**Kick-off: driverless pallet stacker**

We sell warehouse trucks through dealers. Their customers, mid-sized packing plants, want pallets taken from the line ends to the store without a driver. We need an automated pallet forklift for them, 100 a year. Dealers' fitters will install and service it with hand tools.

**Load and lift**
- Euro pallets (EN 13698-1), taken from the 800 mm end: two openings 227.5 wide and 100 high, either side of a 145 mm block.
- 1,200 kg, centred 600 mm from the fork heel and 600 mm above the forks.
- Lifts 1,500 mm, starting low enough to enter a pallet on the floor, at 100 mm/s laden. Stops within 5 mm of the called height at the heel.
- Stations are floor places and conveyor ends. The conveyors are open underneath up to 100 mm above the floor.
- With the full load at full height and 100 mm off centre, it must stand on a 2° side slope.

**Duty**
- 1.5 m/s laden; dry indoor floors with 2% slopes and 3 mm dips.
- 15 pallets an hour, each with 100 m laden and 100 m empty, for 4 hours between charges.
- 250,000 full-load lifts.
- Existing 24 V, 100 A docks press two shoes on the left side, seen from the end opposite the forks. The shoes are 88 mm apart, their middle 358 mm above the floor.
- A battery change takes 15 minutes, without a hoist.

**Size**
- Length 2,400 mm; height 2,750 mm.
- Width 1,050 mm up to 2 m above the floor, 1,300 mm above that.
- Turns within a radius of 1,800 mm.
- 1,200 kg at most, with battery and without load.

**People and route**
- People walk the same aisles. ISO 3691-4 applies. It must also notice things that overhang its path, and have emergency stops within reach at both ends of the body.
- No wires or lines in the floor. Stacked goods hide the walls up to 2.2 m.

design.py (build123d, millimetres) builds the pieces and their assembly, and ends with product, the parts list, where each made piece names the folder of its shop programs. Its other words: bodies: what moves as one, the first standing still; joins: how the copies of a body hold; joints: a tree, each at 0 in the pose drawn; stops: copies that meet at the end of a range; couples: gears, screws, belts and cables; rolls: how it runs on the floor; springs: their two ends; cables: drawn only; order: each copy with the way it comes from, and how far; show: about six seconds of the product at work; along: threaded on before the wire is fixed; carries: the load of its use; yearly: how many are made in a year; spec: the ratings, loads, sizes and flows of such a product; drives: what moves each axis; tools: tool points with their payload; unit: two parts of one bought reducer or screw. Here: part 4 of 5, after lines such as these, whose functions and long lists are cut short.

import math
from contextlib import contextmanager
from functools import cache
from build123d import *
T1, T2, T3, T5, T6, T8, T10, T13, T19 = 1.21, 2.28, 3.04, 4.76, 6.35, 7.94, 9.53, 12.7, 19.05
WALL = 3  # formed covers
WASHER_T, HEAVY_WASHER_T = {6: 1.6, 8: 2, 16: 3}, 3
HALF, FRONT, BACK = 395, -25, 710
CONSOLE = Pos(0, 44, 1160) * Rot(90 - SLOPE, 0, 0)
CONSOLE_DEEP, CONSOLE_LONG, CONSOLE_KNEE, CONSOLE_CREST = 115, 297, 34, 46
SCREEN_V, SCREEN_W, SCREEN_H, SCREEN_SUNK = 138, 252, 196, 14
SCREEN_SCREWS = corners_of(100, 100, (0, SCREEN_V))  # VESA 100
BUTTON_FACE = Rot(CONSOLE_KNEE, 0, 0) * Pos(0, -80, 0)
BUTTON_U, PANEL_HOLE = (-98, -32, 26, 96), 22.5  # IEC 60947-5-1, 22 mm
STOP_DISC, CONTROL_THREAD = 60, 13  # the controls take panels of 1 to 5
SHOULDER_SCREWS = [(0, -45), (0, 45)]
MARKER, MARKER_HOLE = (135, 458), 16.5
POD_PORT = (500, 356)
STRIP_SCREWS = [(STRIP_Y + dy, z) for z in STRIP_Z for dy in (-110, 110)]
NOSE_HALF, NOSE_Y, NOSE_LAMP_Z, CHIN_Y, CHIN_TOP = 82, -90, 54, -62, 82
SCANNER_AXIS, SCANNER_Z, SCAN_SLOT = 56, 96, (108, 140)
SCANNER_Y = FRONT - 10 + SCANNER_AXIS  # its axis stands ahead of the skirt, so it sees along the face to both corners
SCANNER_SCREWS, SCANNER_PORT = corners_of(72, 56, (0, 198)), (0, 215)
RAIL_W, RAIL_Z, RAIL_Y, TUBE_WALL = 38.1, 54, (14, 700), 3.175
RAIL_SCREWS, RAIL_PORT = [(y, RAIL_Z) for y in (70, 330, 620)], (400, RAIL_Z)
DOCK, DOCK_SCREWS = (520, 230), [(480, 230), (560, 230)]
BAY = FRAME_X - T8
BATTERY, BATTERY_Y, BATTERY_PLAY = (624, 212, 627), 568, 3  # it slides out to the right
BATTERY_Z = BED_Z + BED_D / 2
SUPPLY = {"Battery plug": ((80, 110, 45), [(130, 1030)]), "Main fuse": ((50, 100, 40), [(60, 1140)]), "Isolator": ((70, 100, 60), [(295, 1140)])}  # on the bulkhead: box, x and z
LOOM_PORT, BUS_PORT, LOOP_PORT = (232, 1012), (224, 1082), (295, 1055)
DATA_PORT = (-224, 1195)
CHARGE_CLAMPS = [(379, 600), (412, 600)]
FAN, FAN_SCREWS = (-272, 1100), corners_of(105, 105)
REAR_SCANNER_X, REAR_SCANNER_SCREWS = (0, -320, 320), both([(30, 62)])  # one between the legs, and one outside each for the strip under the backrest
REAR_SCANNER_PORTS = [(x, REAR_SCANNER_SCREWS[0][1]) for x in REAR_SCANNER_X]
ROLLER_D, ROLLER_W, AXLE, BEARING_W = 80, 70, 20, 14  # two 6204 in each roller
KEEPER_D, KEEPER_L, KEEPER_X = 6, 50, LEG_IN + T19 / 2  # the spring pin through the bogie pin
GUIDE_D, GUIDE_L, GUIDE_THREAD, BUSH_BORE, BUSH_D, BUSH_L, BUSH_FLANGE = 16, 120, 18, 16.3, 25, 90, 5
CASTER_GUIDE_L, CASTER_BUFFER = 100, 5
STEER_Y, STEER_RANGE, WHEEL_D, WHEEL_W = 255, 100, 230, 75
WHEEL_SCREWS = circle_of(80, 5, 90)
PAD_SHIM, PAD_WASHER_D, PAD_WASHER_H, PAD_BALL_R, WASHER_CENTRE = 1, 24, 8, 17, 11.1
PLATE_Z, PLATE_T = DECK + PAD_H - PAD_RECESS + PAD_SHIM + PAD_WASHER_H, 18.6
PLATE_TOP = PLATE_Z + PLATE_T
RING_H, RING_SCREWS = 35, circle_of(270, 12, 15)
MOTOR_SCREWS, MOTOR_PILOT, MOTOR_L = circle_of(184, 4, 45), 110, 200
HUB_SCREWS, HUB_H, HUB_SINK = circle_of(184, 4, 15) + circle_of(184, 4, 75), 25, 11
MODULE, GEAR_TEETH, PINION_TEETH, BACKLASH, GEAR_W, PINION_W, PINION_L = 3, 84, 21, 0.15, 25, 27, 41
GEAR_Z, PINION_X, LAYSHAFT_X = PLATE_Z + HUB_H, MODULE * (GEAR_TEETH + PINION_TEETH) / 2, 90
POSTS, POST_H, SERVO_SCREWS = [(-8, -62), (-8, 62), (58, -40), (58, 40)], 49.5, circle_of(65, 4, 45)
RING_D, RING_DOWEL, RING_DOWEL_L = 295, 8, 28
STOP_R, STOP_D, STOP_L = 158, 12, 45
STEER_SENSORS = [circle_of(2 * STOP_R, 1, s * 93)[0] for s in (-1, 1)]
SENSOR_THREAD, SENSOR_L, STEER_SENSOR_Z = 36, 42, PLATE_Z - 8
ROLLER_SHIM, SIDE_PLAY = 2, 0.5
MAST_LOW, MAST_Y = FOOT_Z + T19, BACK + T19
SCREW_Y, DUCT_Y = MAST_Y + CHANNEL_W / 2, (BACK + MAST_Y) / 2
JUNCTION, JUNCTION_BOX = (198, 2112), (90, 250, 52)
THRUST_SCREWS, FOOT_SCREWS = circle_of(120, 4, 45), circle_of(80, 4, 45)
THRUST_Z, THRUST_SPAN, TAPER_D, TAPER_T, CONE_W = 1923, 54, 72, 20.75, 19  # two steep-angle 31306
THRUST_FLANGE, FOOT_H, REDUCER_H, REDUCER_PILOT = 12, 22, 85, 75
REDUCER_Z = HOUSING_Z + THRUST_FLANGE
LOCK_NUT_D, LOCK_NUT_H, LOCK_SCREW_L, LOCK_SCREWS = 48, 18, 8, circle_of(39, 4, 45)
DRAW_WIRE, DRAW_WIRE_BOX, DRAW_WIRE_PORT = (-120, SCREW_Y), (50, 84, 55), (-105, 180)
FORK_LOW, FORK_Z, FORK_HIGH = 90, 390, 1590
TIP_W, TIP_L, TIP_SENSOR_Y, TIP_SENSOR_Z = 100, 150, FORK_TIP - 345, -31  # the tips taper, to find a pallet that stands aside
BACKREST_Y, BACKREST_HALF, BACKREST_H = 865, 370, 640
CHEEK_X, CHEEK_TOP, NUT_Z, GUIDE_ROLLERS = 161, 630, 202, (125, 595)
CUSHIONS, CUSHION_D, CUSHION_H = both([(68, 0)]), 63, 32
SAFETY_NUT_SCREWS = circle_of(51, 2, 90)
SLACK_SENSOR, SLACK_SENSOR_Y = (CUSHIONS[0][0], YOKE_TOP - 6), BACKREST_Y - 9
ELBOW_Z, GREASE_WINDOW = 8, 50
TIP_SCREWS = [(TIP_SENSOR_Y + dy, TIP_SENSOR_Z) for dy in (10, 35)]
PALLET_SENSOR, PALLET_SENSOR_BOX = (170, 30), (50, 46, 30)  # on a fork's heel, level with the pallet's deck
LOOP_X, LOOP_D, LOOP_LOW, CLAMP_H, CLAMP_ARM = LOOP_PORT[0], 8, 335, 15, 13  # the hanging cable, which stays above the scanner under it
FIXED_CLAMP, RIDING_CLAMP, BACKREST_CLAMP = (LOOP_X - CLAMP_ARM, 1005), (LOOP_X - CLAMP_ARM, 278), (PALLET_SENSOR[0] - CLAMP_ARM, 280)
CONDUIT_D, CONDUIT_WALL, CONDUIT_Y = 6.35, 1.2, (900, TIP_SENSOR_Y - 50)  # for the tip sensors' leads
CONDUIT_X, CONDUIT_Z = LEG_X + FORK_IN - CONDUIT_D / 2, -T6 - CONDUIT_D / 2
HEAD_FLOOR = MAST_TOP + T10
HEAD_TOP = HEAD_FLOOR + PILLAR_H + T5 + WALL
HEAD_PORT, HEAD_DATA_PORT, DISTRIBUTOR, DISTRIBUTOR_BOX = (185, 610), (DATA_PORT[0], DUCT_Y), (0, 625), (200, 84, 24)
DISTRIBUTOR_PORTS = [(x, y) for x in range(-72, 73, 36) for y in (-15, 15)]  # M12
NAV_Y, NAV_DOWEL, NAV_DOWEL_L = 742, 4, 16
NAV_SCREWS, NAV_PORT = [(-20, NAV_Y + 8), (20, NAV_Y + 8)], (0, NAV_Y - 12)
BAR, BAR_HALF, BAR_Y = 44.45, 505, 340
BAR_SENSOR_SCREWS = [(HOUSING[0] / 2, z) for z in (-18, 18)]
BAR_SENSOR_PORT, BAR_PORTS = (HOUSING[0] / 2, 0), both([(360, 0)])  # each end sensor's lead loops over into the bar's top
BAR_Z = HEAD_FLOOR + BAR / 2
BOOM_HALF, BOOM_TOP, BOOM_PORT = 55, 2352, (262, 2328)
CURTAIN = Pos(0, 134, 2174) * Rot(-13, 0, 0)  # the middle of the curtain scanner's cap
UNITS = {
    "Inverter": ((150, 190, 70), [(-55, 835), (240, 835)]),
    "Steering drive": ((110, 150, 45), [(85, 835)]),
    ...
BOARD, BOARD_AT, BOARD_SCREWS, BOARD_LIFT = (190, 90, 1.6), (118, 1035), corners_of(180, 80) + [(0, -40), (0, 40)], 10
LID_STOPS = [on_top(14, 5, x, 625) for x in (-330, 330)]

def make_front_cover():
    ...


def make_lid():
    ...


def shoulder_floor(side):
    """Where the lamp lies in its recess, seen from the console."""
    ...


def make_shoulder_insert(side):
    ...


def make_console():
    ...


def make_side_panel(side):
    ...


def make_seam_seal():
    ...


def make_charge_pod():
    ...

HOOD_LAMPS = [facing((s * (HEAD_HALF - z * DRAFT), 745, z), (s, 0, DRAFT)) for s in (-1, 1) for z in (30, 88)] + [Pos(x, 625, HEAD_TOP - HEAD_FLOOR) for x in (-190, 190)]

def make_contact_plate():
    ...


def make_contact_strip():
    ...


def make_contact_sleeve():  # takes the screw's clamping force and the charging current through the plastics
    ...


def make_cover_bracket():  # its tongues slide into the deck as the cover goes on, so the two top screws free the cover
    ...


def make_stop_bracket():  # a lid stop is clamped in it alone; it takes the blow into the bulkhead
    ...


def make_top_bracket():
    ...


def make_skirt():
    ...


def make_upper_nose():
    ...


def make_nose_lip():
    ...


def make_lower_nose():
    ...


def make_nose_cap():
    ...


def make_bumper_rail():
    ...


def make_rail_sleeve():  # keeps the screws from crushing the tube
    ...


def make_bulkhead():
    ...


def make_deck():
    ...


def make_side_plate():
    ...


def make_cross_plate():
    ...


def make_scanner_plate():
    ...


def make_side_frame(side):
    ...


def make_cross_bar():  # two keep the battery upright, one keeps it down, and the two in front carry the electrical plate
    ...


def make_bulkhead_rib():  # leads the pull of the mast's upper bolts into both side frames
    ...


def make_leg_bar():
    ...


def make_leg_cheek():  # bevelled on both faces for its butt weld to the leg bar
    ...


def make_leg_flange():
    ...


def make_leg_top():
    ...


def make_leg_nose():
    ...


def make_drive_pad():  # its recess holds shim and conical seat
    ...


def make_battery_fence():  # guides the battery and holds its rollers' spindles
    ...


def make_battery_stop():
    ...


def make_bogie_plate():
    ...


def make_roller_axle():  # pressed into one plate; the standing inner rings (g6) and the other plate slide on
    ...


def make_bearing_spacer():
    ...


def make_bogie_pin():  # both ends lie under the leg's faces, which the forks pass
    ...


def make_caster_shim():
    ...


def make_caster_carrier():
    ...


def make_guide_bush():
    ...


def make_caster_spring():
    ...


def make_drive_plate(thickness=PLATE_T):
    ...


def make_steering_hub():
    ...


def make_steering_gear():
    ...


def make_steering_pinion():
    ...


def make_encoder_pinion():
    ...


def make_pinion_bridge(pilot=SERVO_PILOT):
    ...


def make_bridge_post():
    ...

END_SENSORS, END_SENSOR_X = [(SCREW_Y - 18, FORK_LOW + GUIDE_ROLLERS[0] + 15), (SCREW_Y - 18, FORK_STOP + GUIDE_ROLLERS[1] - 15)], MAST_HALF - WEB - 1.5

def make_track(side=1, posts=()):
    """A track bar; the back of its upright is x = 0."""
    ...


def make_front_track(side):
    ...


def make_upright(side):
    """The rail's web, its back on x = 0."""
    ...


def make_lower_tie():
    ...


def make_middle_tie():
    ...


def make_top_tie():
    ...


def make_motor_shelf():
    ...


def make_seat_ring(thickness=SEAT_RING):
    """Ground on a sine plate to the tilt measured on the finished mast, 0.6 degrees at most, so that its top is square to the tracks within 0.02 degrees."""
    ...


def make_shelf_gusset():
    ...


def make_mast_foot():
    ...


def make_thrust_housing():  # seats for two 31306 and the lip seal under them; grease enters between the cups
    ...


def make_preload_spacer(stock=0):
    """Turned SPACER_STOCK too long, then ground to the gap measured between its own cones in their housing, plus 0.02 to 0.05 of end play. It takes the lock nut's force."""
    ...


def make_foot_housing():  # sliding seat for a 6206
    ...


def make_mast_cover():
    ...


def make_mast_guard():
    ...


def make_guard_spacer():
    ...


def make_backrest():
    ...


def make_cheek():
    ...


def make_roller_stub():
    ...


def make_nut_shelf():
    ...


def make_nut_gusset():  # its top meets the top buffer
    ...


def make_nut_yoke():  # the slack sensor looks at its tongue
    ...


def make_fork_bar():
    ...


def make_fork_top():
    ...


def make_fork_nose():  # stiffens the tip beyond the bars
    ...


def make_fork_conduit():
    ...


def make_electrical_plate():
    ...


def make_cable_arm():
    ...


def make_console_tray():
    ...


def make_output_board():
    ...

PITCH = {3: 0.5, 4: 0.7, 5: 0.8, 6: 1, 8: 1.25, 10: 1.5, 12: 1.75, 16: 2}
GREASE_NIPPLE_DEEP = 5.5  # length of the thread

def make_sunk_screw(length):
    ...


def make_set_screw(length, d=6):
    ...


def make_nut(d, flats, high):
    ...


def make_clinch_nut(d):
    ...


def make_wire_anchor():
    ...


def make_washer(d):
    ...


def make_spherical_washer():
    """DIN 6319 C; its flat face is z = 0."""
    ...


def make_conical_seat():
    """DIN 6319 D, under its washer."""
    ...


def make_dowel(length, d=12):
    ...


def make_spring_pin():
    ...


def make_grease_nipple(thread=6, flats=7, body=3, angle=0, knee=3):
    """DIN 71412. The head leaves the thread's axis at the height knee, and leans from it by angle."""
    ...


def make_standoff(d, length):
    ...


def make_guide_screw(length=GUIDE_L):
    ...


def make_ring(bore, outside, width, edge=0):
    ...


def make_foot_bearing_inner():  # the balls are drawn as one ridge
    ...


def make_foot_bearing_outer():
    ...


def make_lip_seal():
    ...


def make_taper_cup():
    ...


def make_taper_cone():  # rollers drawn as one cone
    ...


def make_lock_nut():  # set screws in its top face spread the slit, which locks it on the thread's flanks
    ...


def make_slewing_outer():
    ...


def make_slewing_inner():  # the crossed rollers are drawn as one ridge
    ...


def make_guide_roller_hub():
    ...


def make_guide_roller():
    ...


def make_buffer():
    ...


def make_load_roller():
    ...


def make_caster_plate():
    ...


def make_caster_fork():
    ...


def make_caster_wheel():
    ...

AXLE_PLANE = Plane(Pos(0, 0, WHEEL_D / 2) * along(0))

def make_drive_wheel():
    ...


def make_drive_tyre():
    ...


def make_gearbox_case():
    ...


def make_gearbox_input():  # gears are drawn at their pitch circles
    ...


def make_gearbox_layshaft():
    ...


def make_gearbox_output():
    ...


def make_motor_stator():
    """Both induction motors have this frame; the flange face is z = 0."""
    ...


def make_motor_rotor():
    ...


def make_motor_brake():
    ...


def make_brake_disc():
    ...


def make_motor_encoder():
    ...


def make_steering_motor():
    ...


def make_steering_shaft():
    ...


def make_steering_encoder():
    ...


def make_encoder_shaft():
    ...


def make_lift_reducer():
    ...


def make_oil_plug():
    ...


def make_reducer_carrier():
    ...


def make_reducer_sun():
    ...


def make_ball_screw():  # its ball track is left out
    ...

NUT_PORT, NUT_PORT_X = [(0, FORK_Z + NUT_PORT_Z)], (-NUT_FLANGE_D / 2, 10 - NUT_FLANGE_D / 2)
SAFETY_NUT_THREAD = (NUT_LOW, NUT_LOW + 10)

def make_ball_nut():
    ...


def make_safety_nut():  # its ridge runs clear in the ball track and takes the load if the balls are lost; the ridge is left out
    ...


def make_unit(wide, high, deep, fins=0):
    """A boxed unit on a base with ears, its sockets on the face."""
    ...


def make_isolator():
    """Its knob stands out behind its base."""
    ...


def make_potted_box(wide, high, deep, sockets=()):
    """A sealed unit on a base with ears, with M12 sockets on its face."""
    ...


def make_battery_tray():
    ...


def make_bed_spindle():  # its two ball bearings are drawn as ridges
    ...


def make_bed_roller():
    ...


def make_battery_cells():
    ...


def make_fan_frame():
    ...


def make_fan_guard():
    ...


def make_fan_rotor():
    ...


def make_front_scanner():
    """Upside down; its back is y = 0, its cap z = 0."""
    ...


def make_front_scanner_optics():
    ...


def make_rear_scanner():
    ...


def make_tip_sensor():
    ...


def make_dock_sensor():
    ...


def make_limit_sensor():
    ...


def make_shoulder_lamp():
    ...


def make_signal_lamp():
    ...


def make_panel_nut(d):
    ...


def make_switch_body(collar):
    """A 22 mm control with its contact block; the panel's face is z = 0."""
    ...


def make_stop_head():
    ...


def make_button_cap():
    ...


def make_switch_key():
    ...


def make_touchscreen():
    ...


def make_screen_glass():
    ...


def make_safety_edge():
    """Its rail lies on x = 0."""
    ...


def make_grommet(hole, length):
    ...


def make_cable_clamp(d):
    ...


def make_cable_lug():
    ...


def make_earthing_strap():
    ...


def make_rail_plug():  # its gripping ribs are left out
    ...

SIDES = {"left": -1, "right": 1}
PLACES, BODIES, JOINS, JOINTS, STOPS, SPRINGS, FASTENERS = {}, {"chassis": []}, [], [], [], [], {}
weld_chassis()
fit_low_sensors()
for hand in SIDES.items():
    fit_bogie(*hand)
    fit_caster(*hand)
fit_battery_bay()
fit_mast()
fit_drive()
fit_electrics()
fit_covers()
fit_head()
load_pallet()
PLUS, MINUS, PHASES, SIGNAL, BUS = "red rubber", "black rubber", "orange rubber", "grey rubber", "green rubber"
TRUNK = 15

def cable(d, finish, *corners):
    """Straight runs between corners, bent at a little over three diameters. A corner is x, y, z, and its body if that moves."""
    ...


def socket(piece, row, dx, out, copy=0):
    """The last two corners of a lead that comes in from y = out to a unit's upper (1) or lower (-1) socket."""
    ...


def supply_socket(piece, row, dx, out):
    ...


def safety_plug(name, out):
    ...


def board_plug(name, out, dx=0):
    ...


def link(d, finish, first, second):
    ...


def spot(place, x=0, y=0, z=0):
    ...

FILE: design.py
def wire_power():
    pole, y, z = 5.5 * (BATTERY[0] - 8) / 12, BATTERY_Y - 60, BATTERY_Z + BATTERY[2] - 20
    cable(TRUNK, PLUS, (pole, y, z), (pole, y, 968), (146, 540, 968), *supply_socket("Battery plug", -1, 16, 600))
    cable(TRUNK, MINUS, (-pole, y, z), (-pole, y, 1000), *supply_socket("Battery plug", -1, -16, 590))
    link(TRUNK, PLUS, supply_socket("Battery plug", 1, 16, 605), supply_socket("Main fuse", -1, 0, 605))
    link(TRUNK, PLUS, supply_socket("Main fuse", 1, 0, 590), supply_socket("Isolator", 1, 0, 590))
    cable(TRUNK, PLUS, *supply_socket("Isolator", -1, 0, 570)[::-1], (-258, 570, 1090), (-258, 325, 1090), *socket("Contactor", 1, 4, 325))
    cable(TRUNK, MINUS, *supply_socket("Battery plug", 1, -16, 550)[::-1], (-282, 550, 1076), (-282, 352, 1076), *socket("Branch fuses", 1, 50, 352))
    link(TRUNK, PLUS, socket("Contactor", 1, -12, 330), socket("Branch fuses", -1, 21, 330))  # on from the contactor's live stud, unswitched, to the direct fuses
    link(TRUNK, PLUS, socket("Contactor", -1, -12, 330), socket("Branch fuses", -1, -25, 330))  # from its switched stud to the drives' fuses
    for d, drive, copy, fuse, out in ((10, "Inverter", 0, -10, 308), (10, "Inverter", 1, 40, 296), (6, "Steering drive", 0, 62, 345)):
        for k, finish in enumerate((PLUS, MINUS)):
            start = socket("Branch fuses", -1, fuse + 12 * k, out)
            cable(d, finish, *start[::-1], (start[0][0], out, 825 + 25 * k), *socket(drive, -1, 25 * k - 45, out, copy))
    link(7, SIGNAL, socket("Branch fuses", 1, 72, 380), socket("Key relay", -1, -12, 380))
    link(7, SIGNAL, socket("Key relay", 1, -10, 370), socket("Converter", -1, -20, 370))
    link(5, SIGNAL, socket("Key relay", -1, 10, 348), socket("Inverter", 1, -12, 348))
    y, z = POD_PORT
    x, (fore, aft) = CLAMP_H - BAY, (at + CLAMP_ARM for at, _ in CHARGE_CLAMPS)
    upper, lower = ([(-419, screw + dy, level) for dy in (38, 52)] for screw, level in STRIP_SCREWS[2::-2])
    cable(10, PLUS, *upper, (-416, y, z + 8), (x, y, z + 8), (x, aft, z + 8), (x, aft, 650), (x + 20, 342, 720), *socket("Contactor", -1, 0, 342, 1))
    link(10, PLUS, socket("Contactor", 1, -12, 345, 1), socket("Branch fuses", -1, -50, 345))
    cable(10, MINUS, *lower, (-416, y, z - 8), (x, y, z - 8), (x, fore, z - 8), (x, fore, 630), (x, 325, 700), *socket("Contactor", -1, -12, 325, 2))
    link(10, MINUS, socket("Contactor", 1, -12, 345, 2), socket("Branch fuses", -1, -72, 345))


def wire_drives():
    flange, lift_flange = GEAR_Z + GEAR_W, REDUCER_Z + REDUCER_H
    turning = lambda *corners: [(x, STEER_Y + y, flange + z, "steering") for x, y, z in corners]
    for dy in (-10, 0, 10):
        y = STEER_Y + dy
        end = socket("Inverter", 1, dy - 35, y)
        cable(9, PHASES, *turning((94, dy, 145), (94, dy, 310), (0, dy, 370)), (0, y, 1010), (end[0][0], y, 1010), *end)
    cable(5, SIGNAL, *turning((0, -50, MOTOR_L + 48), (0, -50, 320), (9, -8, 400)), (9, STEER_Y - 8, 1049), *board_plug("traction brake", 366))
    cable(5, BUS, *turning((42, 0, MOTOR_L + 66), (70, 0, MOTOR_L + 66), (40, 30, 315), (9, 24, 375), (9, 8, 410)), (9, STEER_Y + 8, 980), (-50, 318, 980), *socket("Inverter", 1, 20, 318))
    cable(10, PHASES, (PINION_X + 48, STEER_Y, 593), (245, STEER_Y, 593), (245, STEER_Y, 700), *socket("Steering drive", -1, 30, 351))
    cable(5, BUS, (PINION_X, STEER_Y, PLATE_TOP + POST_H + T10 + 220), (PINION_X, STEER_Y, 700), *socket("Steering drive", -1, 5, 351))
    cable(5, BUS, (-PINION_X, STEER_Y, 495), (-PINION_X, STEER_Y, 1080), *safety_plug("steering encoder", 300))
    for (x, y), (side, s) in zip(STEER_SENSORS, SIDES.items()):
        out = 232 + 4 * s
        cable(4, SIGNAL, (x, STEER_Y + y, STEER_SENSOR_Z + SENSOR_L), (x, STEER_Y + y, 430), (-250, STEER_Y + y, 430), (-250, out, 700), (-250, out, 1040 - 10 * s), *safety_plug(f"{side} steering limit", out))
    for k, (start, dx, dy, dz) in enumerate((((84, 757), -3, -4.7, 0), ((94, 762), -3, 4.7, 0), ((100, 754), 7, 0, 11))):
        x, y, z, out = LOOM_PORT[0] + dx, DUCT_Y + dy, LOOM_PORT[1] - 5 - dy, 308 + dy
        cable(9, MINUS, (*start, lift_flange + 60), (*start, lift_flange + 28 + dz), (125, y, lift_flange + dz), (x, y, lift_flange + dz), (x, y, z), (x, out, z), *socket("Inverter", 1, 12 * k - 12, out, 1))
    duct = lambda x, y, z, port, end: [(x, y, z), (x, 660, z), (port, 500, 1080), (port, end[0][1], 1080), *end]
    cable(7, MINUS, (JUNCTION[0] + 12, BACK - T2, JUNCTION[1] - 66), (220, DUCT_Y - 4, 2035), *duct(220, DUCT_Y - 4, BUS_PORT[1], 282, safety_plug("mast", 324)))
    for radius, high, dy, x, end in ((64, 30, -4, 216.5, board_plug("lift brake", 356)), (42, 66, 4, 221.7, socket("Inverter", 1, 50, 330, 1))):
        top, y, low = lift_flange + MOTOR_L + high, SCREW_Y + dy, lift_flange - 25 + dy
        cable(5, MINUS, (radius, y, top), (114, y, top), (114, y, low), (140, DUCT_Y + 4, low), (x, DUCT_Y + 4, low), *duct(x, DUCT_Y + 4, BUS_PORT[1] - 8, 282 + 2 * dy, end))


def wire_controls():
    link(6, SIGNAL, socket("Converter", 1, -30, 346), socket("Computer", -1, 70, 346))
    link(6, SIGNAL, socket("Converter", -1, 35, 371), board_plug("supply", 371, -5))
    link(6, SIGNAL, board_plug("supply", 308, 5), safety_plug("supply", 308))
    for channel in ("stop A", "stop B"):
        link(6, SIGNAL, safety_plug(channel, 326), board_plug(channel, 326))
    for axis, copy, dx in (("traction", 0, 0), ("lift", 1, -45)):
        link(5, SIGNAL, safety_plug(f"{axis} torque off", 330), socket("Inverter", 1, dx, 330, copy))
        link(5, BUS, safety_plug(f"{axis} speed", 330), socket("Inverter", 1, dx + 10, 330, copy))
    link(5, SIGNAL, safety_plug("steering torque off", 316), socket("Steering drive", 1, -42, 316))
    link(4, SIGNAL, safety_plug("contactor mirror", 282), socket("Contactor", -1, 15, 282))
    link(5, BUS, socket("Computer", -1, 85, 340), board_plug("commands", 340))
    link(5, BUS, socket("Computer", 1, 80, 328), socket("Safety controller", 1, -90, 328))
    link(5, BUS, socket("Computer", 1, 60, 296), socket("Radio", 1, 0, 296))
    link(5, BUS, socket("Computer", -1, 50, 348), socket("Inverter", 1, -60, 348))
    link(5, BUS, socket("Inverter", 1, 55, 348), socket("Steering drive", 1, -10, 348))
    link(5, BUS, socket("Steering drive", 1, 30, 348), socket("Inverter", 1, -60, 348, 1))
    link(4, SIGNAL, socket("Safety controller", 1, 90, 331), socket("Sounder", 1, 0, 331))
    link(4, SIGNAL, board_plug("main contactor", 280), socket("Contactor", 1, 19, 280))
    for copy, pole, dx, out in ((1, "plus", -3, 275), (2, "minus", 3, 270)):
        link(4, SIGNAL, board_plug("charge contactor", out, dx), socket("Contactor", 1, 12, out, copy))
        link(4, SIGNAL, safety_plug(f"{pole} mirror", out + 16), socket("Contactor", -1, 18, out + 16, copy))
    plug = board_plug("fan", 386)
    cable(4, SIGNAL, (FAN[0] + 60, 688, FAN[1]), (-195, 688, FAN[1]), (-195, 640, 1115), (-276, 500, FAN[1]), (-276, 386, FAN[1]), (plug[0][0], 386, FAN[1]), *plug)
    cable(7, BUS, spot(CONSOLE, 0, SCREEN_V, -CONSOLE_DEEP), spot(CONSOLE, 0, SCREEN_V, -160), *socket("Computer", 1, 30, 326))
    for u, end in zip(BUTTON_U, [socket("Key relay", 1, 10, 300), *[socket("Safety controller", 1, dx, 306) for dx in (-30, 0, 30)]]):
        cable(5, SIGNAL, spot(CONSOLE * BUTTON_FACE, u, 0, -45), spot(CONSOLE * BUTTON_FACE, u, 0, -130), *end)
    for (side, s), stop in zip(SIDES.items(), LID_STOPS):
        lamp = CONSOLE * shoulder_floor(s)
        cable(5, SIGNAL, spot(stop, -7 * s, 0, -38 - WALL), (s * 270, 620, 1290), (s * 140, 322, 1290), *socket("Safety controller", 1, s * 60, 312))
        cable(4, SIGNAL, spot(lamp), spot(lamp, z=-30), spot(CONSOLE, s * 290, 50, -100), (s * 240, 250, 1100), *board_plug(f"{side} lamp", 300))
        cable(4, SIGNAL, (s * (HALF - 18), *MARKER), (s * 305, *MARKER), (s * 305, 235, 1040), *board_plug("amber lamps", 280, 3 * s))


def wire_low_sensors():
    outer, low = REAR_SCANNER_PORTS[2]
    cable(6, BUS, (0, SCANNER_Y, 215), (0, 66, 215), (140, 66, 215), (140, 66, 700), *safety_plug("front scanner", 286))
    cable(4, SIGNAL, (0, CHIN_Y + 18, NOSE_LAMP_Z), (0, 62, NOSE_LAMP_Z), (-140, 62, NOSE_LAMP_Z), (-140, 62, 700), (-140, 200, 1040), *board_plug("red lamp", 265))
    for side, s in SIDES.items():
        cable(5, SIGNAL, (s * (HALF + RAIL_W), *RAIL_PORT), (s * 290, *RAIL_PORT), (s * 290, 390, 310), (s * 320, 290, 500), (s * 320, 290, 1070), *safety_plug(f"{side} edge", 296))
        cable(6, BUS, (s * outer, BACK, low), (s * outer, 640, low), (s * outer, 510, 185), (s * outer, 425, 185), (s * 290, 369, 200), (s * 290, 369, 310), (s * 304, 270, 500), (s * 304, 270, 1055),
              *safety_plug(f"{side} scanner", 304))
    cable(5, SIGNAL, (-HALF, *DOCK), (-320, *DOCK), (-298, 378, DOCK[1]), (-298, 378, 310), (-312, 280, 500), (-312, 280, 1120), *socket("Computer", -1, -70, 336))
    cable(6, BUS, (0, BACK, low), (0, 640, low), (10, 500, 150), (10, 430, 150), (282, 430, 150), (282, 378, 220), (282, 378, 310), (312, 280, 500), (312, 280, 1120), *safety_plug("rear scanner", 276))
    x, z = DRAW_WIRE_PORT
    cable(5, BUS, (x, SCREW_Y - 29, z), (x, 640, z), (-15, 500, 150), (-15, 430, 150), (-282, 430, 150), (-282, 378, 220), (-282, 378, 310), (-296, 280, 500), (-296, 280, 1090), *safety_plug("height encoder", 290))


def wire_mast():
    end, (low, high) = END_SENSOR_X + SENSOR_L, END_SENSORS
    cable(4, MINUS, (end, *low), (end + 14, *low), (end + 14, DUCT_Y - 4, low[1]), (218, DUCT_Y - 4, 450), (218, DUCT_Y - 4, 1005), (218, 660, 1005), (218, 620, 988), (255, 450, 988), (255, 386, 988),
          (255, 306, 1050), *safety_plug("lower limit", 306))
    cable(4, MINUS, (end, *high), (end + 14, *high), (end + 14, 685, high[1]), (JUNCTION[0] + 45, 685, high[1]))
    riding = lambda *corners: [(x, y, FORK_Z + z, "carriage") for x, y, z in corners]
    box, top, level = PALLET_SENSOR[0], PALLET_SENSOR[1] + PALLET_SENSOR_BOX[1] / 2 - 12, BACKREST_CLAMP[1] + 50
    near, far, behind = BACK + CLAMP_H, BACKREST_Y - CLAMP_H, BACKREST_Y + T19 + CLAMP_H
    cable(LOOP_D, MINUS, *riding((box, behind, top), (box, behind, level), (LOOP_X, behind + 5, level), (LOOP_X, far, level), (LOOP_X, far, 265)), (LOOP_X, far, LOOP_LOW), (LOOP_X, near, LOOP_LOW),
          (LOOP_X, near, LOOP_PORT[1]), (LOOP_X, 660, LOOP_PORT[1]), (LOOP_X, 500, 1098), (LOOP_X, 311, 1098), *safety_plug("carriage", 311))
    cable(1, "steel", (*DRAW_WIRE, MAST_LOW + DRAW_WIRE_BOX[2] - 8), *riding((*DRAW_WIRE, NUT_Z - 10)))  # the height encoder's wire
    (x, z), tail = SLACK_SENSOR, SLACK_SENSOR_Y + SENSOR_L
    cable(3.5, MINUS, *riding((x, tail, z), (x, tail + 11, z), (x, tail + 11, 260), (box + 12, tail + 11, 260), (box + 12, tail + 11, top)))
    for s in SIDES.values():
        x, port = s * CONDUIT_X, box + 16 + 4 * s
        cable(3.5, MINUS, *riding((x, TIP_SENSOR_Y, TIP_SENSOR_Z), (x, TIP_SENSOR_Y - 12, TIP_SENSOR_Z), (x, CONDUIT_Y[1] + 8, CONDUIT_Z), (x, 850, CONDUIT_Z), (x, 850, 306), (x, 890, 306), (port, 890, 306), (port, 890, top)))


def wire_head():
    port = lambda k, z: [(DISTRIBUTOR[0] + DISTRIBUTOR_PORTS[k][0], DISTRIBUTOR[1] + DISTRIBUTOR_PORTS[k][1], level) for level in (z, HEAD_FLOOR + DISTRIBUTOR_BOX[2] + 10)]
    low, high = HEAD_FLOOR + 85, HEAD_FLOOR + 100
    for s, k in zip(SIDES.values(), (2, 6)):
        sensor, entry = s * (BAR_HALF + BAR_SENSOR_PORT[0]), s * BAR_PORTS[0][0]
        cable(5, MINUS, (sensor, BAR_Y - 5, BAR_Z), (sensor, BAR_Y + 72, BAR_Z), (s * 480, BAR_Y + 56, BAR_Z + 46), (entry, BAR_Y, BAR_Z + 42), (entry, BAR_Y, BAR_Z),
              (s * 4, BAR_Y, BAR_Z), (s * 4, 510, BAR_Z - 3), (s * 36, 560, low), *port(k, low))
    y, z = BOOM_PORT
    boom = lambda dy: [spot(CURTAIN, -51, 110 + dy, 20), spot(CURTAIN, -84, 110 + dy, 20), (-84, y + dy, z), (-dy, y + dy, z), (-dy, 375, 2315), (-dy, 430, BAR_Z + 5), (-dy, 490, BAR_Z + 5)]
    seat = lambda dx: [(NAV_PORT[0] + dx, NAV_PORT[1], level) for level in (HEAD_TOP - WALL + T6, high)]
    cable(6, MINUS, *boom(-3.5), (22, 555, high), *port(4, high))
    cable(5, SIGNAL, *seat(3.5), *port(5, high))
    for finish, start, dx in ((BUS, seat(-3.5), 3.5), (MINUS, [*boom(3.5), (-130, 560, BAR_Z + 30)], -3.5)):  # each laser's own Ethernet lead to the computer
        x, z = DATA_PORT[0] + dx, DATA_PORT[1]
        cable(6, finish, *start, (x, DUCT_Y, start[-1][2]), (x, DUCT_Y, z), (x, 585, z), (x, 510, 1296), (x, 345, 1296), *socket("Computer", 1, 3 * dx - 20, 345))
    for place, k in zip(HOOD_LAMPS, (1, 3, 9, 7, 0, 8)):
        lamp = Pos(0, 0, HEAD_FLOOR) * place
        cable(4, SIGNAL, spot(lamp, z=-18), spot(lamp, z=-36), *port(k, low))
    (x, z), level = (HEAD_PORT[0], JUNCTION[1] + JUNCTION_BOX[1] / 2 - 25), HEAD_FLOOR + 15
    cable(8, MINUS, (DISTRIBUTOR[0] + DISTRIBUTOR_BOX[0] / 2, HEAD_PORT[1], level), (*HEAD_PORT, level), (*HEAD_PORT, z), (x, BACK - T2 - JUNCTION_BOX[2], z))


wire_power()
wire_drives()
wire_controls()
wire_low_sensors()
wire_mast()
wire_head()


# ---------------------------------------------------------------- parts list

BLUE, CREAM, YELLOW, DARK, BLACK = "#1d2380 paint", "#dedbd0 paint", "#dcb010 paint", "dark grey paint", "black paint"
SHELL, ZINC, STEEL, GREEN = "#dedbd0 plastic", "zinc steel", "steel", "#30e070 plastic"
S355, S235 = "structural steel S355", "mild steel S235"


def made(material, finish, *names):
    return {name: {"folder": name.lower().replace(" ", "_"), "material": material, "finish": finish} for name in names}


def bought(title, *parts, **words):
    """parts: (piece, material, finish, grams, its threads...)."""
    return {piece: {"bought": title, "material": material, "finish": finish, "grams": grams, "threads": sum(threads, []), **words} for piece, material, finish, grams, *threads in parts}


def tapped(d, mouth, end, points=((0, 0),), on=Plane.XY, pitch=None, male=False):
    return [{"male": male, "d": d, "pitch": pitch or PITCH[d], "from": list(on.from_local_coords((x, y, mouth))), "to": list(on.from_local_coords((x, y, end)))} for x, y in points]


def stud(d, root, tip, pitch=None):
    return tapped(d, root, tip, pitch=pitch, male=True)


def standoff(piece, d, length, grams):
    return bought(f"hexagon standoff M{d} x {length}, male and female", (piece, STEEL, ZINC, grams, stud(d, 0, -4 * d / 3), tapped(d, length, length - 2.5 * d)))


def panel_control(title, body, collar, head, colour):
    return bought(f"{title}, 22 mm, 24 V 6 A", (body, "PA6", collar, 40, stud(22, 0, -CONTROL_THREAD, 1.5)), (head, "PA6", colour, 10))


ALU = "aluminium"
PIECES = {
    **made(S355, BLUE, "Bulkhead", "Deck", "Cross plate", "Scanner plate", "Side plate", "Left frame", "Right frame", "Cross bar", "Bulkhead rib", "Battery fence", "Drive pad",
           "Left upright", "Right upright", "Left front track", "Right front track", "Rear track", "Lower tie", "Middle tie", "Top tie", "Motor shelf", "Shelf gusset", "Mast foot"),
    **made(S355, CREAM, "Leg bar", "Leg cheek", "Leg flange", "Leg nose", "Head plate"),
    **made(S355, DARK, "Leg top", "Drive plate"),
    **made(S355, YELLOW, "Backrest", "Nut shelf", "Nut gusset", "Cheek", "Roller stub", "Fork bar", "Fork top", "Fork nose"),
    **made(S355, ZINC, "Bogie plate", "Caster carrier", "Pinion bridge", "Battery stop", "Nut yoke"),
    **made(S235, YELLOW, "Fork conduit"),
    **made(S235, BLUE, "Skirt", "Lower nose", "Nose lip", "Upper nose", "Nose cap"),

    **made(S235, CREAM, "Mast cover", "Sensor bar", "Boom cheek", "Boom floor", "Boom cover", "Sensor housing", "Sensor seat"),
    **made(S235, ZINC, "Top bracket", "Cover bracket", "Console tray", "Cable arm", "Laser plate", "Laser seat", "Stop bracket", "Caster shim"),
    **made("alloy steel 42CrMo4", "blackened steel", "Roller axle", "Bogie pin", "Diamond pin", "Steering gear", "Steering pinion"),
    **made("steel C45", "blackened steel", "Steering hub", "Thrust housing", "Foot housing", "Encoder pinion"),
    **made("steel C45", STEEL, "Preload spacer"), **made(S355, STEEL, "Seat ring"),
    **made("free-cutting steel 11SMnPb30", ZINC, "Bearing spacer", "Bridge post", "Head pillar", "Guard spacer", "Rail sleeve"),
    **made("phosphor bronze", "bronze", "Guide bush"),
    **made("spring steel", STEEL, "Caster spring"),
    **made("acetal (POM)", "black plastic", "Contact plate"),
    **made("copper", "copper", "Contact strip", "Contact sleeve"),
    **made("aluminium 5052-H32", ALU, "Electrical plate"),
    **made("aluminium 6063-T6", CREAM, "Bumper rail"),
    **made("ABS", SHELL, "Front cover", "Lid", "Left panel", "Right panel", "Charge pod", "Head hood"),
    **made("ABS", "black plastic", "Console"),
    **made("PA12", SHELL, "Left shoulder insert", "Right shoulder insert"),
    **made("PET", "clear", "Mast guard"),
    **made("rubber EPDM", "black rubber", "Seam seal"),
    **made("FR4", "green plastic", "Output board"),
    **FASTENERS,
    "Nut": {"bought": "ISO4032 M8"},
    "Sensor nut": {"bought": "ISO4035 M12x1"},
    "Washer M16": {"bought": "ISO7089 M16"},
    "Set screw M4x8": {"bought": "ISO4026 M4x8"},
    "Set screw M6x10": {"bought": "ISO4026 M6x10"},
    "Set screw M6x12": {"bought": "ISO4026 M6x12"},
    "Stop pin": {"bought": "ISO2338 12x45"},
    "Mast dowel": {"bought": "ISO2338 12x28"},
    "Ring dowel": {"bought": f"ISO2338 {RING_DOWEL}x{RING_DOWEL_L}"},
    "Laser dowel": {"bought": "ISO2338 4x16"},
    "Sunk screw M8x35": {"bought": "ISO10642 M8x35"},
    "Roller bearing inner": {"bought": "BEARING 6204"},
    "Roller bearing outer": {"bought": "BEARING 6204"},
    **standoff("Board standoff", 3, 10, 2), **standoff("Panel standoff", 6, 45, 29), **standoff("Long panel standoff", 6, 50, 32), **standoff("Pod standoff", 6, 80, 53),
    **bought("large washer ISO 7093 M6", ("Washer M6", STEEL, ZINC, 3)), **bought("large brass washer ISO 7093 M8", ("Washer M8", "brass", "brass", 7)),
    **bought("spherical washer DIN 6319 C 13", ("Spherical washer", STEEL, "blackened steel", 8)), **bought("conical seat washer DIN 6319 D 14.2", ("Conical seat", STEEL, "blackened steel", 11)),
    **bought("shim washer 13 x 24 x 1", ("Pad shim", STEEL, STEEL, 2.5)),
    **bought("polyurethane damping washer 17 x 26 x 5, 90 Shore A", ("Caster buffer", "polyurethane", "red plastic", 2)),
    **bought("heavy washer DIN 7349 M6", ("Heavy washer M6", STEEL, ZINC, 5)),
    **bought("supporting ring DIN 988 20 x 28 x 2", ("Shim ring", STEEL, STEEL, 5)), **bought("shim ring DIN 988 35 x 45 x 2", ("Roller shim", STEEL, STEEL, 10)),
    **bought(f"slotted spring pin ISO 8752 {KEEPER_D} x {KEEPER_L}", ("Spring pin", "spring steel", "blackened steel", 7)),
    **bought("grease nipple M6, DIN 71412 A, straight", ("Grease nipple", ZINC, ZINC, 3.1, stud(6, -GREASE_NIPPLE_DEEP, 0))),
    **bought("grease nipple M8x1, DIN 71412 C, 90 degrees", ("Elbow grease nipple", ZINC, ZINC, 9, stud(8, -GREASE_NIPPLE_DEEP, 0, 1))),
    **bought("rotary shaft seal 40 x 72 x 7, type A, nbr", ("Lip seal", "rubber", "black rubber", 36)),
    **bought("polyurethane spring ISO 10069 63 x 17 x 32, 90 Shore A", ("Nut cushion", "polyurethane", "red plastic", 115)),
    **bought("shoulder screw ISO 7379 16 x 100, M12", ("Caster guide screw", STEEL, "blackened steel", 205, stud(12, 0, -GUIDE_THREAD))),
    **bought("shoulder screw ISO 7379 16 x 120, M12", ("Guide screw", STEEL, "blackened steel", 235, stud(12, 0, -GUIDE_THREAD))),
    **bought("precision lock nut KMD 6 M30 x 1.5, locked by axial set screws",
             ("Lock nut", STEEL, STEEL, 140, tapped(30, 0, LOCK_NUT_H, pitch=1.5), tapped(4, LOCK_NUT_H, LOCK_NUT_H - LOCK_SCREW_L, LOCK_SCREWS))),
    **bought("sealed ball bearing 6206-2RS", ("Foot bearing inner", STEEL, STEEL, 70), ("Foot bearing outer", STEEL, STEEL, 130)),
    **bought("steep-angle taper roller bearing 31306", ("Thrust bearing cup", STEEL, STEEL, 135), ("Thrust bearing cone", STEEL, STEEL, 255)),
    **bought("crossed roller bearing 160 x 295 x 35, bolted, sealed", ("Slewing ring outer", STEEL, STEEL, 6546), ("Slewing ring inner", STEEL, STEEL, 4854)),
    **bought("combined mast roller bearing 70.1 x 35 for profile Standard 1, sealed, 12 kN in its track", ("Guide roller hub", STEEL, STEEL, 250), ("Guide roller", STEEL, STEEL, 340)),
    **bought("rubber buffer 30 x 20 with M8 stud", ("Buffer", "rubber", "black rubber", 28, stud(8, 0, -10))),
    **bought("cast nylon load roller 80 x 70, 850 kg", ("Load roller", "PA6", SHELL, 280)),
    **bought("heavy-duty swivel castor 125 x 50, polyurethane, 450 kg rolling, 900 kg standing", ("Caster plate", STEEL, ZINC, 680), ("Caster fork", STEEL, ZINC, 560), ("Caster wheel", ALU, "#a8681c plastic", 750)),
    **bought("polyurethane drive wheel 230 x 75, 1000 kg", ("Drive wheel", "cast iron", DARK, 5500), ("Drive tyre", "polyurethane", "#a8681c plastic", 1200)),
    **bought("helical bevel wheel gearbox 24:1 with oil bath and seals",
             ("Gearbox case", "cast iron", DARK, 21000, tapped(10, PLATE_Z - RING_H, PLATE_Z - RING_H - 21, HUB_SCREWS)), ("Gearbox input", STEEL, STEEL, 750),
             ("Gearbox layshaft", STEEL, STEEL, 3500), ("Gearbox output", STEEL, STEEL, 4000, tapped(10, 8, 22, WHEEL_SCREWS, AXLE_PLANE))),
    **bought("induction motor 24 V 2.2 kW 3000 rpm with 16 N m spring brake and sin/cos safety encoder", ("Motor stator", STEEL, BLACK, 14000), ("Motor rotor", STEEL, STEEL, 6000),
             ("Motor brake", STEEL, BLACK, 3200), ("Brake disc", ALU, DARK, 180), ("Motor encoder", ALU, BLACK, 220)),
    **bought("servo motor 24 V 400 W with planetary gearbox 40:1", ("Steering motor", STEEL, BLACK, 3600, tapped(6, 0, 14, SERVO_SCREWS)), ("Steering shaft", STEEL, STEEL, 380)),
    **bought("two-channel absolute safety encoder 24 V, multiturn, PL d, keyed shaft", ("Steering encoder", ALU, ALU, 380, tapped(6, 0, 14, SERVO_SCREWS)), ("Encoder shaft", STEEL, STEEL, 60)),
    **bought("planetary gearbox 5:1, 120 N m, hollow output", ("Lift reducer", STEEL, BLACK, 6000, tapped(8, 0, 18, THRUST_SCREWS), tapped(10, REDUCER_H, REDUCER_H - 18, MOTOR_SCREWS)),
             ("Reducer carrier", STEEL, STEEL, 2100), ("Reducer sun", STEEL, STEEL, 150), ("Oil plug", STEEL, ZINC, 9)),
    **bought("ball screw 40 x 10 with machined ends, ground seal land, DIN 69051 nut with wipers, and safety nut", ("Ball screw", STEEL, STEEL, 16500, stud(30, THRUST_Z + THRUST_SPAN - 4, REDUCER_Z - 2, 1.5)),
             ("Ball nut", STEEL, STEEL, 1471, tapped(8, *NUT_PORT_X, NUT_PORT, Plane.YZ, 1), tapped(5, *SAFETY_NUT_THREAD, SAFETY_NUT_SCREWS)), ("Safety nut", STEEL, STEEL, 340)),
    **bought("sealed valve-regulated lead-acid traction battery 24 V 250 Ah", ("Battery tray", STEEL, DARK, 36000), ("Battery cells", "PP", "black plastic", 176000)),
    **bought("steel conveyor roller 30 x 204 with ball bearings, 100 kg", ("Bed spindle", STEEL, ZINC, 175), ("Bed roller", STEEL, ZINC, 300)),
    **bought("AC motor inverter 24 V 250 A with safe torque off, encoder input and loop-through, precharge from its key input", ("Inverter", ALU, ALU, 2200)),
    **bought("servo drive 24 V 50 A with safe torque off, precharge from its key input", ("Steering drive", ALU, ALU, 750)),
    **bought("sealed DC contactor 400 A, breaks 2000 A, mirror contact, coil 24 V 12 W", ("Contactor", "PA6", "black plastic", 640)),
    **bought("battery disconnect plug 320 A", ("Battery plug", "PA6", "red plastic", 300)),
    **bought("slow fuse 355 A in a covered holder", ("Main fuse", "PA6", "black plastic", 180)),
    **bought("sealed battery isolator switch 500 A with rotary knob", ("Isolator", "PA6", "red plastic", 450)),
    **bought("relay module 30 A, coil 24 V 2 W, with a 5 A fused outlet", ("Key relay", "PA6", "black plastic", 90)),
    **bought("covered fuse block with minus bar, 400 A; fuses 160, 160, 40 A on its switched plus bar and 125, 20 A on its direct plus bar", ("Branch fuses", "PA6", "black plastic", 650)),
    **bought("isolated DC-DC converter 24 V 300 W", ("Converter", ALU, ALU, 650)),
    **bought("fanless vehicle computer 24 V 30 W with eight-port Ethernet switch", ("Computer", ALU, DARK, 1700)),
    **bought("modular safety controller 24 V 15 W, PL e, with speed monitor and two tested 4 A outputs", ("Safety controller", "PC", "yellow plastic", 1200)),
    **bought("WLAN radio 24 V 5 W", ("Radio", "PC", "grey plastic", 250)),
    **bought("warning sounder 24 V 2 W", ("Sounder", "PC", "black plastic", 120)),
    **bought("cable clamp 8 mm, strain relief", ("Cable clamp", "PP", "black plastic", 8)), **bought("cable clamp 10 mm, strain relief", ("Power cable clamp", "PP", "black plastic", 8)),
    **bought("crimped cable lug 35 mm2, M8", ("Cable lug", "copper", "copper", 28)),
    **bought("conductive rubber earthing strap", ("Earthing strap", "rubber", "black rubber", 8)),
    **bought("fieldbus junction box 24 V 8 A", ("Junction box", "PC", SHELL, 700)),
    **bought("distributor with ten M12 sockets, 24 V 4 A", ("Head distributor", "PA6", "black plastic", 380)),
    **bought("two-channel draw-wire safety encoder 2 m, 24 V", ("Height encoder", ALU, ALU, 400)), **bought("draw-wire end fitting M4", ("Wire anchor", STEEL, ZINC, 4, stud(4, 0, -6))),
    **bought("optical pallet sensor with three-port distributor, 24 V 1 W", ("Pallet sensor", "PC", "black plastic", 110)),
    **bought("photoelectric sensor 24 V 1 W", ("Tip sensor", "zinc", "black plastic", 45, tapped(4, -10, 10, TIP_SCREWS, Plane.YZ))),
    **bought("inductive sensor M12 x 1, range 4 mm, 24 V", ("Limit sensor", "brass", "chrome", 25, stud(12, SENSOR_THREAD, 0, 1))),
    **bought("infrared docking sensor 24 V 2 W", ("Dock sensor", ALU, "black plastic", 180, tapped(5, 14, 5, DOCK_SCREWS))),
    **bought("brushless fan 120 x 25 with speed signal, 24 V 4 W", ("Fan frame", "PBT", "black plastic", 101), ("Fan rotor", "PBT", "black plastic", 70)),
    **bought("wire finger guard 120", ("Fan guard", STEEL, "chrome", 35)),
    **bought("safety laser scanner 270 degrees, 24 V 8 W", ("Front scanner", ALU, "yellow paint", 1000, tapped(5, 0, 9, [(x, z - SCANNER_Z) for x, z in SCANNER_SCREWS], Plane.XZ)),
             ("Front scanner optics", "PC", "black plastic", 200)),
    **bought("compact safety laser scanner 24 V 4 W", ("Rear scanner", ALU, "yellow paint", 670, tapped(5, 0, -9, REAR_SCANNER_SCREWS, Plane.XZ))),
    **bought("measuring laser scanner 24 V 10 W", ("Curtain scanner", ALU, "#2a62c0 paint", 900), ("Curtain optics", "PC", "black plastic", 200), ("Curtain lamp", "PC", GREEN, 0.3)),
    **bought("navigation laser scanner 360 degrees, 24 V 5 W", ("Navigation laser", ALU, DARK, 280, tapped(4, 0, 9, [(x, y - NAV_Y) for x, y in NAV_SCREWS]))),
    **bought("optical distance sensor with signal lamps, 24 V 4 W", ("Bar sensor", ALU, "black plastic", 120, tapped(4, 5, 14, BAR_SENSOR_SCREWS, Plane.XZ)),
             ("Upper bar lamp", "PC", GREEN, 8), ("Lower bar lamp", "PC", GREEN, 8)),
    **bought("pressure-sensitive safety edge on its rail, 24 V", ("Safety edge", "rubber", "black rubber", 450, tapped(6, 0, 15, [(y, 0) for y, z in RAIL_SCREWS], Plane.YZ))),
    **bought("ribbed tube plug 38.1 x 38.1", ("Rail plug", "LDPE", SHELL, 11)),
    **bought("touch panel 12 inch, 24 V 25 W, VESA 100", ("Touchscreen", ALU, BLACK, 2600, tapped(4, -CONSOLE_DEEP, 10 - CONSOLE_DEEP, SCREEN_SCREWS)), ("Screen glass", "glass", "#c4d8ee plastic", 270)),
    **bought("LED indicator lamp with smoked lens, 24 V 3 W", ("Shoulder lamp", "PC", "black plastic", 70, tapped(4, 0, 10, SHOULDER_SCREWS))),
    **bought("LED signal lamp 16 mm, green, 24 V 0.5 W", ("Green lamp", "PC", GREEN, 15, stud(16, 0, -18, 1))),
    **bought("LED signal lamp 16 mm, amber, 24 V 0.5 W", ("Amber lamp", "PC", "#c05a14 plastic", 15, stud(16, 0, -18, 1))),
    **bought("LED signal lamp 16 mm, red, 24 V 0.5 W", ("Red lamp", "PC", "#701418 plastic", 15, stud(16, 0, -18, 1))),
    **bought("panel nut M16 x 1", ("Lamp nut", "PA6", "black plastic", 1, tapped(16, 0, 4, pitch=1))),
    **bought("panel nut M22 x 1.5", ("Control nut", "PA6", "black plastic", 1, tapped(22, 0, 4, pitch=1.5))),
    **panel_control("key switch", "Key switch", "black plastic", "Key", "chrome"),
    **panel_control("green lit push button", "Start button", "black plastic", "Start cap", GREEN),
    **panel_control("black push button", "Reset button", "black plastic", "Reset cap", "black plastic"),
    **panel_control("emergency stop button, latching", "Stop button", "yellow plastic", "Stop head", "red plastic"),
    **bought("Euro pallet EN 13698-1", ("Pallet", "pine", "pine", 24000), prop=True),
    **bought("layer of eight filled cartons", ("Carton layer", "card", "white paint", 80000), prop=True),
    **bought("two filled cartons", ("Carton pair", "card", "white paint", 20000), prop=True),
}


def copies(piece, shape):
    return [place * shape for place in PLACES[piece]]


if __name__ == "__main__":
    assembly = Compound(children=[
        *copies("Bulkhead", make_bulkhead()),  # Bulkhead
        *copies("Deck", make_deck()),  # Deck
        *copies("Cross plate", make_cross_plate()),  # Cross plate
        *copies("Scanner plate", make_scanner_plate()),  # Scanner plate
        *copies("Drive pad", make_drive_pad()),  # Drive pad
        *copies("Battery fence", make_battery_fence()),  # Battery fence
        *copies("Left frame", make_side_frame(-1)),  # Left frame
        *copies("Bulkhead rib", make_bulkhead_rib()),  # Bulkhead rib
        *copies("Cross bar", make_cross_bar()),  # Cross bar
        *copies("Right frame", make_side_frame(1)),  # Right frame
        *copies("Side plate", make_side_plate()),  # Side plate
        *copies("Leg bar", make_leg_bar()),  # Leg bar
        *copies("Leg cheek", make_leg_cheek()),  # Leg cheek
        *copies("Leg flange", make_leg_flange()),  # Leg flange
        *copies("Leg nose", make_leg_nose()),  # Leg nose
        *copies("Leg top", make_leg_top()),  # Leg top
        *copies("Front scanner", make_front_scanner()),  # Front scanner
        *copies("Front scanner optics", make_front_scanner_optics()),  # Front scanner optics
        *copies("Grommet 24x9", make_grommet(24, 9)),  # Grommet 24x9
        *copies("Grommet 40x14", make_grommet(40, 14)),  # Grommet 40x14
        *copies("Earthing strap", make_earthing_strap()),  # Earthing strap
        *copies("Washer M6", make_washer(6)),  # Washer M6
        *copies("Heavy washer M6", make_ring(6.4, 17, HEAVY_WASHER_T)),  # Heavy washer M6
        *copies("Rear scanner", make_rear_scanner()),  # Rear scanner
        *copies("Grommet 11x3", make_grommet(11, 3)),  # Grommet 11x3
        *copies("Grommet 11x9", make_grommet(11, 9)),  # Grommet 11x9
        *copies("Grommet 50x9", make_grommet(50, 9)),  # Grommet 50x9
        *copies("Dock sensor", make_dock_sensor()),  # Dock sensor
        *copies("Rail sleeve", make_rail_sleeve()),  # Rail sleeve
        *copies("Bumper rail", make_bumper_rail()),  # Bumper rail
        *copies("Rail plug", make_rail_plug()),  # Rail plug
        *copies("Safety edge", make_safety_edge()),  # Safety edge
        *copies("Grommet 11x47", make_grommet(11, 47)),  # Grommet 11x47
        *copies("Bogie plate", make_bogie_plate()),  # Bogie plate
        *copies("Roller axle", make_roller_axle()),  # Roller axle
        *copies("Shim ring", make_ring(20.1, 28, 2)),  # Shim ring
        *copies("Roller bearing inner", make_ring(AXLE, 28.6, BEARING_W)),  # Roller bearing inner
        *copies("Roller bearing outer", make_ring(29.2, 47, BEARING_W, 0.3)),  # Roller bearing outer
        *copies("Bearing spacer", make_bearing_spacer()),  # Bearing spacer
        *copies("Load roller", make_load_roller()),  # Load roller
        *copies("Bogie pin", make_bogie_pin()),  # Bogie pin
        *copies("Spring pin", make_spring_pin()),  # Spring pin
        *copies("Guide bush", make_guide_bush()),  # Guide bush
        *copies("Caster spring", make_caster_spring()),  # Caster spring
        *copies("Caster carrier", make_caster_carrier()),  # Caster carrier
        *copies("Caster shim", make_caster_shim()),  # Caster shim
        *copies("Caster plate", make_caster_plate()),  # Caster plate
        *copies("Caster fork", make_caster_fork()),  # Caster fork
        *copies("Caster wheel", make_caster_wheel()),  # Caster wheel
        *copies("Caster buffer", make_ring(GUIDE_D + 1, 26, CASTER_BUFFER)),  # Caster buffer
        *copies("Caster guide screw", make_guide_screw(CASTER_GUIDE_L)),  # Caster guide screw
        *copies("Guide screw", make_guide_screw()),  # Guide screw
        *copies("Grommet 56x9", make_grommet(56, 9)),  # Grommet 56x9
        *copies("Grommet 40x9", make_grommet(40, 9)),  # Grommet 40x9
        *copies("Battery plug", make_unit(*SUPPLY["Battery plug"][0])),  # Battery plug
        *copies("Main fuse", make_unit(*SUPPLY["Main fuse"][0])),  # Main fuse
        *copies("Isolator", make_isolator()),  # Isolator
        *copies("Bed spindle", make_bed_spindle()),  # Bed spindle
        *copies("Bed roller", make_bed_roller()),  # Bed roller
        *copies("Power cable clamp", make_cable_clamp(10)),  # Power cable clamp
        *copies("Cable clamp", make_cable_clamp(LOOP_D)),  # Cable clamp
        *copies("Fan frame", make_fan_frame()),  # Fan frame
        *copies("Fan rotor", make_fan_rotor()),  # Fan rotor
        *copies("Fan guard", make_fan_guard()),  # Fan guard
        *copies("Lower tie", make_lower_tie()),  # Lower tie
        *copies("Left upright", make_upright(-1)),  # Left upright
        *copies("Right upright", make_upright(1)),  # Right upright
        *copies("Left front track", make_front_track(-1)),  # Left front track
        *copies("Right front track", make_front_track(1)),  # Right front track
        *copies("Rear track", make_track()),  # Rear track
        *copies("Middle tie", make_middle_tie()),  # Middle tie
        *copies("Top tie", make_top_tie()),  # Top tie
        *copies("Motor shelf", make_motor_shelf()),  # Motor shelf
        *copies("Shelf gusset", make_shelf_gusset()),  # Shelf gusset
        *copies("Backrest", make_backrest()),  # Backrest
        *copies("Nut shelf", make_nut_shelf()),  # Nut shelf
        *copies("Nut gusset", make_nut_gusset()),  # Nut gusset
        *copies("Cheek", make_cheek()),  # Cheek
        *copies("Fork bar", make_fork_bar()),  # Fork bar
        *copies("Fork top", make_fork_top()),  # Fork top
        *copies("Fork nose", make_fork_nose()),  # Fork nose
        *copies("Fork conduit", make_fork_conduit()),  # Fork conduit
        *copies("Roller stub", make_roller_stub()),  # Roller stub
        *copies("Roller shim", make_ring(35.1, 45, ROLLER_SHIM)),  # Roller shim
        *copies("Guide roller hub", make_guide_roller_hub()),  # Guide roller hub
        *copies("Guide roller", make_guide_roller()),  # Guide roller
        *copies("Tip sensor", make_tip_sensor()),  # Tip sensor
        *copies("Pallet sensor", make_potted_box(*PALLET_SENSOR_BOX)),  # Pallet sensor
        *copies("Wire anchor", make_wire_anchor()),  # Wire anchor
        *copies("Limit sensor", make_limit_sensor()),  # Limit sensor
        *copies("Sensor nut", make_nut(12, 18, 6)),  # Sensor nut
        *copies("Seat ring", make_seat_ring()),  # Seat ring
        *copies("Thrust housing", make_thrust_housing()),  # Thrust housing
        *copies("Thrust bearing cup", make_taper_cup()),  # Thrust bearing cup
        *copies("Thrust bearing cone", make_taper_cone()),  # Thrust bearing cone
        *copies("Ball screw", make_ball_screw()),  # Ball screw
        *copies("Ball nut", make_ball_nut()),  # Ball nut
        *copies("Safety nut", make_safety_nut()),  # Safety nut
        *copies("Nut yoke", make_nut_yoke()),  # Nut yoke
        *copies("Nut cushion", make_ring(GUIDE_D + 1, CUSHION_D, CUSHION_H)),  # Nut cushion
        *copies("Lip seal", make_lip_seal()),  # Lip seal
        *copies("Grease nipple", make_grease_nipple()),  # Grease nipple
        *copies("Elbow grease nipple", make_grease_nipple(8, 9, 12.5, 90, ELBOW_Z)),  # Elbow grease nipple
        *copies("Preload spacer", make_preload_spacer()),  # Preload spacer
        *copies("Lock nut", make_lock_nut()),  # Lock nut
        *copies("Set screw M4x8", make_set_screw(LOCK_SCREW_L, 4)),  # Set screw M4x8
        *copies("Lift reducer", make_lift_reducer()),  # Lift reducer
        *copies("Oil plug", make_oil_plug()),  # Oil plug
        *copies("Reducer carrier", make_reducer_carrier()),  # Reducer carrier
        *copies("Reducer sun", make_reducer_sun()),  # Reducer sun
        *copies("Motor stator", make_motor_stator()),  # Motor stator
        *copies("Motor brake", make_motor_brake()),  # Motor brake
        *copies("Motor encoder", make_motor_encoder()),  # Motor encoder
        *copies("Motor rotor", make_motor_rotor()),  # Motor rotor
        *copies("Brake disc", make_brake_disc()),  # Brake disc
        *copies("Foot bearing inner", make_foot_bearing_inner()),  # Foot bearing inner
        *copies("Foot bearing outer", make_foot_bearing_outer()),  # Foot bearing outer
        *copies("Mast foot", make_mast_foot()),  # Mast foot
        *copies("Foot housing", make_foot_housing()),  # Foot housing
        *copies("Buffer", make_buffer()),  # Buffer
        *copies("Height encoder", make_unit(*DRAW_WIRE_BOX)),  # Height encoder
        *copies("Mast dowel", make_dowel(28)),  # Mast dowel
        *copies("Washer M16", make_ring(17, 30, WASHER_T[16])),  # Washer M16
        *copies("Guard spacer", make_guard_spacer()),  # Guard spacer
        *copies("Mast cover", make_mast_cover()),  # Mast cover
        *copies("Clinch nut M5", make_clinch_nut(5)),  # Clinch nut M5
        *copies("Mast guard", make_mast_guard()),  # Mast guard
        *copies("Junction box", make_unit(*JUNCTION_BOX)),  # Junction box
        *copies("Pad shim", make_ring(13, PAD_WASHER_D, PAD_SHIM)),  # Pad shim
        *copies("Conical seat", make_conical_seat()),  # Conical seat
        *copies("Spherical washer", make_spherical_washer()),  # Spherical washer
        *copies("Drive plate", make_drive_plate()),  # Drive plate
        *copies("Stop pin", make_dowel(STOP_L)),  # Stop pin
        *copies("Ring dowel", make_dowel(RING_DOWEL_L, RING_DOWEL)),  # Ring dowel
        *copies("Slewing ring outer", make_slewing_outer()),  # Slewing ring outer
        *copies("Slewing ring inner", make_slewing_inner()),  # Slewing ring inner
        *copies("Gearbox case", make_gearbox_case()),  # Gearbox case
        *copies("Gearbox input", make_gearbox_input()),  # Gearbox input
        *copies("Gearbox layshaft", make_gearbox_layshaft()),  # Gearbox layshaft
        *copies("Gearbox output", make_gearbox_output()),  # Gearbox output
        *copies("Steering hub", make_steering_hub()),  # Steering hub
        *copies("Steering gear", make_steering_gear()),  # Steering gear
        *copies("Drive wheel", make_drive_wheel()),  # Drive wheel
        *copies("Drive tyre", make_drive_tyre()),  # Drive tyre
        *copies("Bridge post", make_bridge_post()),  # Bridge post
        *copies("Pinion bridge", make_pinion_bridge()),  # Pinion bridge
        *copies("Steering motor", make_steering_motor()),  # Steering motor
        *copies("Steering shaft", make_steering_shaft()),  # Steering shaft
        *copies("Steering pinion", make_steering_pinion()),  # Steering pinion
        *copies("Set screw M6x10", make_set_screw(10)),  # Set screw M6x10
        *copies("Steering encoder", make_steering_encoder()),  # Steering encoder
        *copies("Encoder shaft", make_encoder_shaft()),  # Encoder shaft
        *copies("Encoder pinion", make_encoder_pinion()),  # Encoder pinion
        *copies("Set screw M6x12", make_set_screw(12)),  # Set screw M6x12
        *copies("Electrical plate", make_electrical_plate()),  # Electrical plate
        *copies("Cable arm", make_cable_arm()),  # Cable arm
        *copies("Inverter", make_unit(*UNITS["Inverter"][0], fins=11)),  # Inverter
        *copies("Steering drive", make_unit(*UNITS["Steering drive"][0], fins=8)),  # Steering drive
        *copies("Contactor", make_unit(*UNITS["Contactor"][0])),  # Contactor
        *copies("Branch fuses", make_unit(*UNITS["Branch fuses"][0])),  # Branch fuses
        *copies("Key relay", make_unit(*UNITS["Key relay"][0])),  # Key relay
        *copies("Converter", make_unit(*UNITS["Converter"][0], fins=8)),  # Converter
        *copies("Computer", make_unit(*UNITS["Computer"][0], fins=15)),  # Computer
        *copies("Safety controller", make_unit(*UNITS["Safety controller"][0])),  # Safety controller
        *copies("Radio", make_unit(*UNITS["Radio"][0])),  # Radio
        *copies("Sounder", make_unit(*UNITS["Sounder"][0])),  # Sounder
        *copies("Board standoff", make_standoff(3, BOARD_LIFT)),  # Board standoff
        *copies("Output board", make_output_board()),  # Output board
        *copies("Battery tray", make_battery_tray()),  # Battery tray
        *copies("Battery cells", make_battery_cells()),  # Battery cells
        *copies("Battery stop", make_battery_stop()),  # Battery stop
        *copies("Top bracket", make_top_bracket()),  # Top bracket
        *copies("Stop bracket", make_stop_bracket()),  # Stop bracket
        *copies("Clinch nut M6", make_clinch_nut(6)),  # Clinch nut M6
        *copies("Console tray", make_console_tray()),  # Console tray
        *copies("Touchscreen", make_touchscreen()),  # Touchscreen
        *copies("Screen glass", make_screen_glass()),  # Screen glass
        *copies("Console", make_console()),  # Console
        *copies("Key switch", make_switch_body(30)),  # Key switch
        *copies("Key", make_switch_key()),  # Key
        *copies("Control nut", make_panel_nut(22)),  # Control nut
        *copies("Start button", make_switch_body(30)),  # Start button
        *copies("Start cap", make_button_cap()),  # Start cap
        *copies("Reset button", make_switch_body(30)),  # Reset button
        *copies("Reset cap", make_button_cap()),  # Reset cap
        *copies("Stop button", make_switch_body(STOP_DISC)),  # Stop button
        *copies("Stop head", make_stop_head()),  # Stop head
        *copies("Skirt", make_skirt()),  # Skirt
        *copies("Lower nose", make_lower_nose()),  # Lower nose
        *copies("Nose lip", make_nose_lip()),  # Nose lip
        *copies("Upper nose", make_upper_nose()),  # Upper nose
        *copies("Nose cap", make_nose_cap()),  # Nose cap
        *copies("Red lamp", make_signal_lamp()),  # Red lamp
        *copies("Lamp nut", make_panel_nut(16)),  # Lamp nut
        *copies("Front cover", make_front_cover()),  # Front cover
        *copies("Cover bracket", make_cover_bracket()),  # Cover bracket
        *copies("Left shoulder insert", make_shoulder_insert(-1)),  # Left shoulder insert
        *copies("Shoulder lamp", make_shoulder_lamp()),  # Shoulder lamp
        *copies("Right shoulder insert", make_shoulder_insert(1)),  # Right shoulder insert
        *copies("Lid", make_lid()),  # Lid
        *copies("Panel standoff", make_standoff(6, 45)),  # Panel standoff
        *copies("Long panel standoff", make_standoff(6, 50)),  # Long panel standoff
        *copies("Left panel", make_side_panel(-1)),  # Left panel
        *copies("Seam seal", make_seam_seal()),  # Seam seal
        *copies("Amber lamp", make_signal_lamp()),  # Amber lamp
        *copies("Right panel", make_side_panel(1)),  # Right panel
        *copies("Pod standoff", make_standoff(6, 80)),  # Pod standoff
        *copies("Charge pod", make_charge_pod()),  # Charge pod
        *copies("Contact plate", make_contact_plate()),  # Contact plate
        *copies("Contact sleeve", make_contact_sleeve()),  # Contact sleeve
        *copies("Contact strip", make_contact_strip()),  # Contact strip
        *copies("Sunk screw M8x35", make_sunk_screw(35)),  # Sunk screw M8x35
        *copies("Washer M8", make_washer(8)),  # Washer M8
        *copies("Cable lug", make_cable_lug()),  # Cable lug
        *copies("Nut", make_nut(8, 13, 6.8)),  # Nut
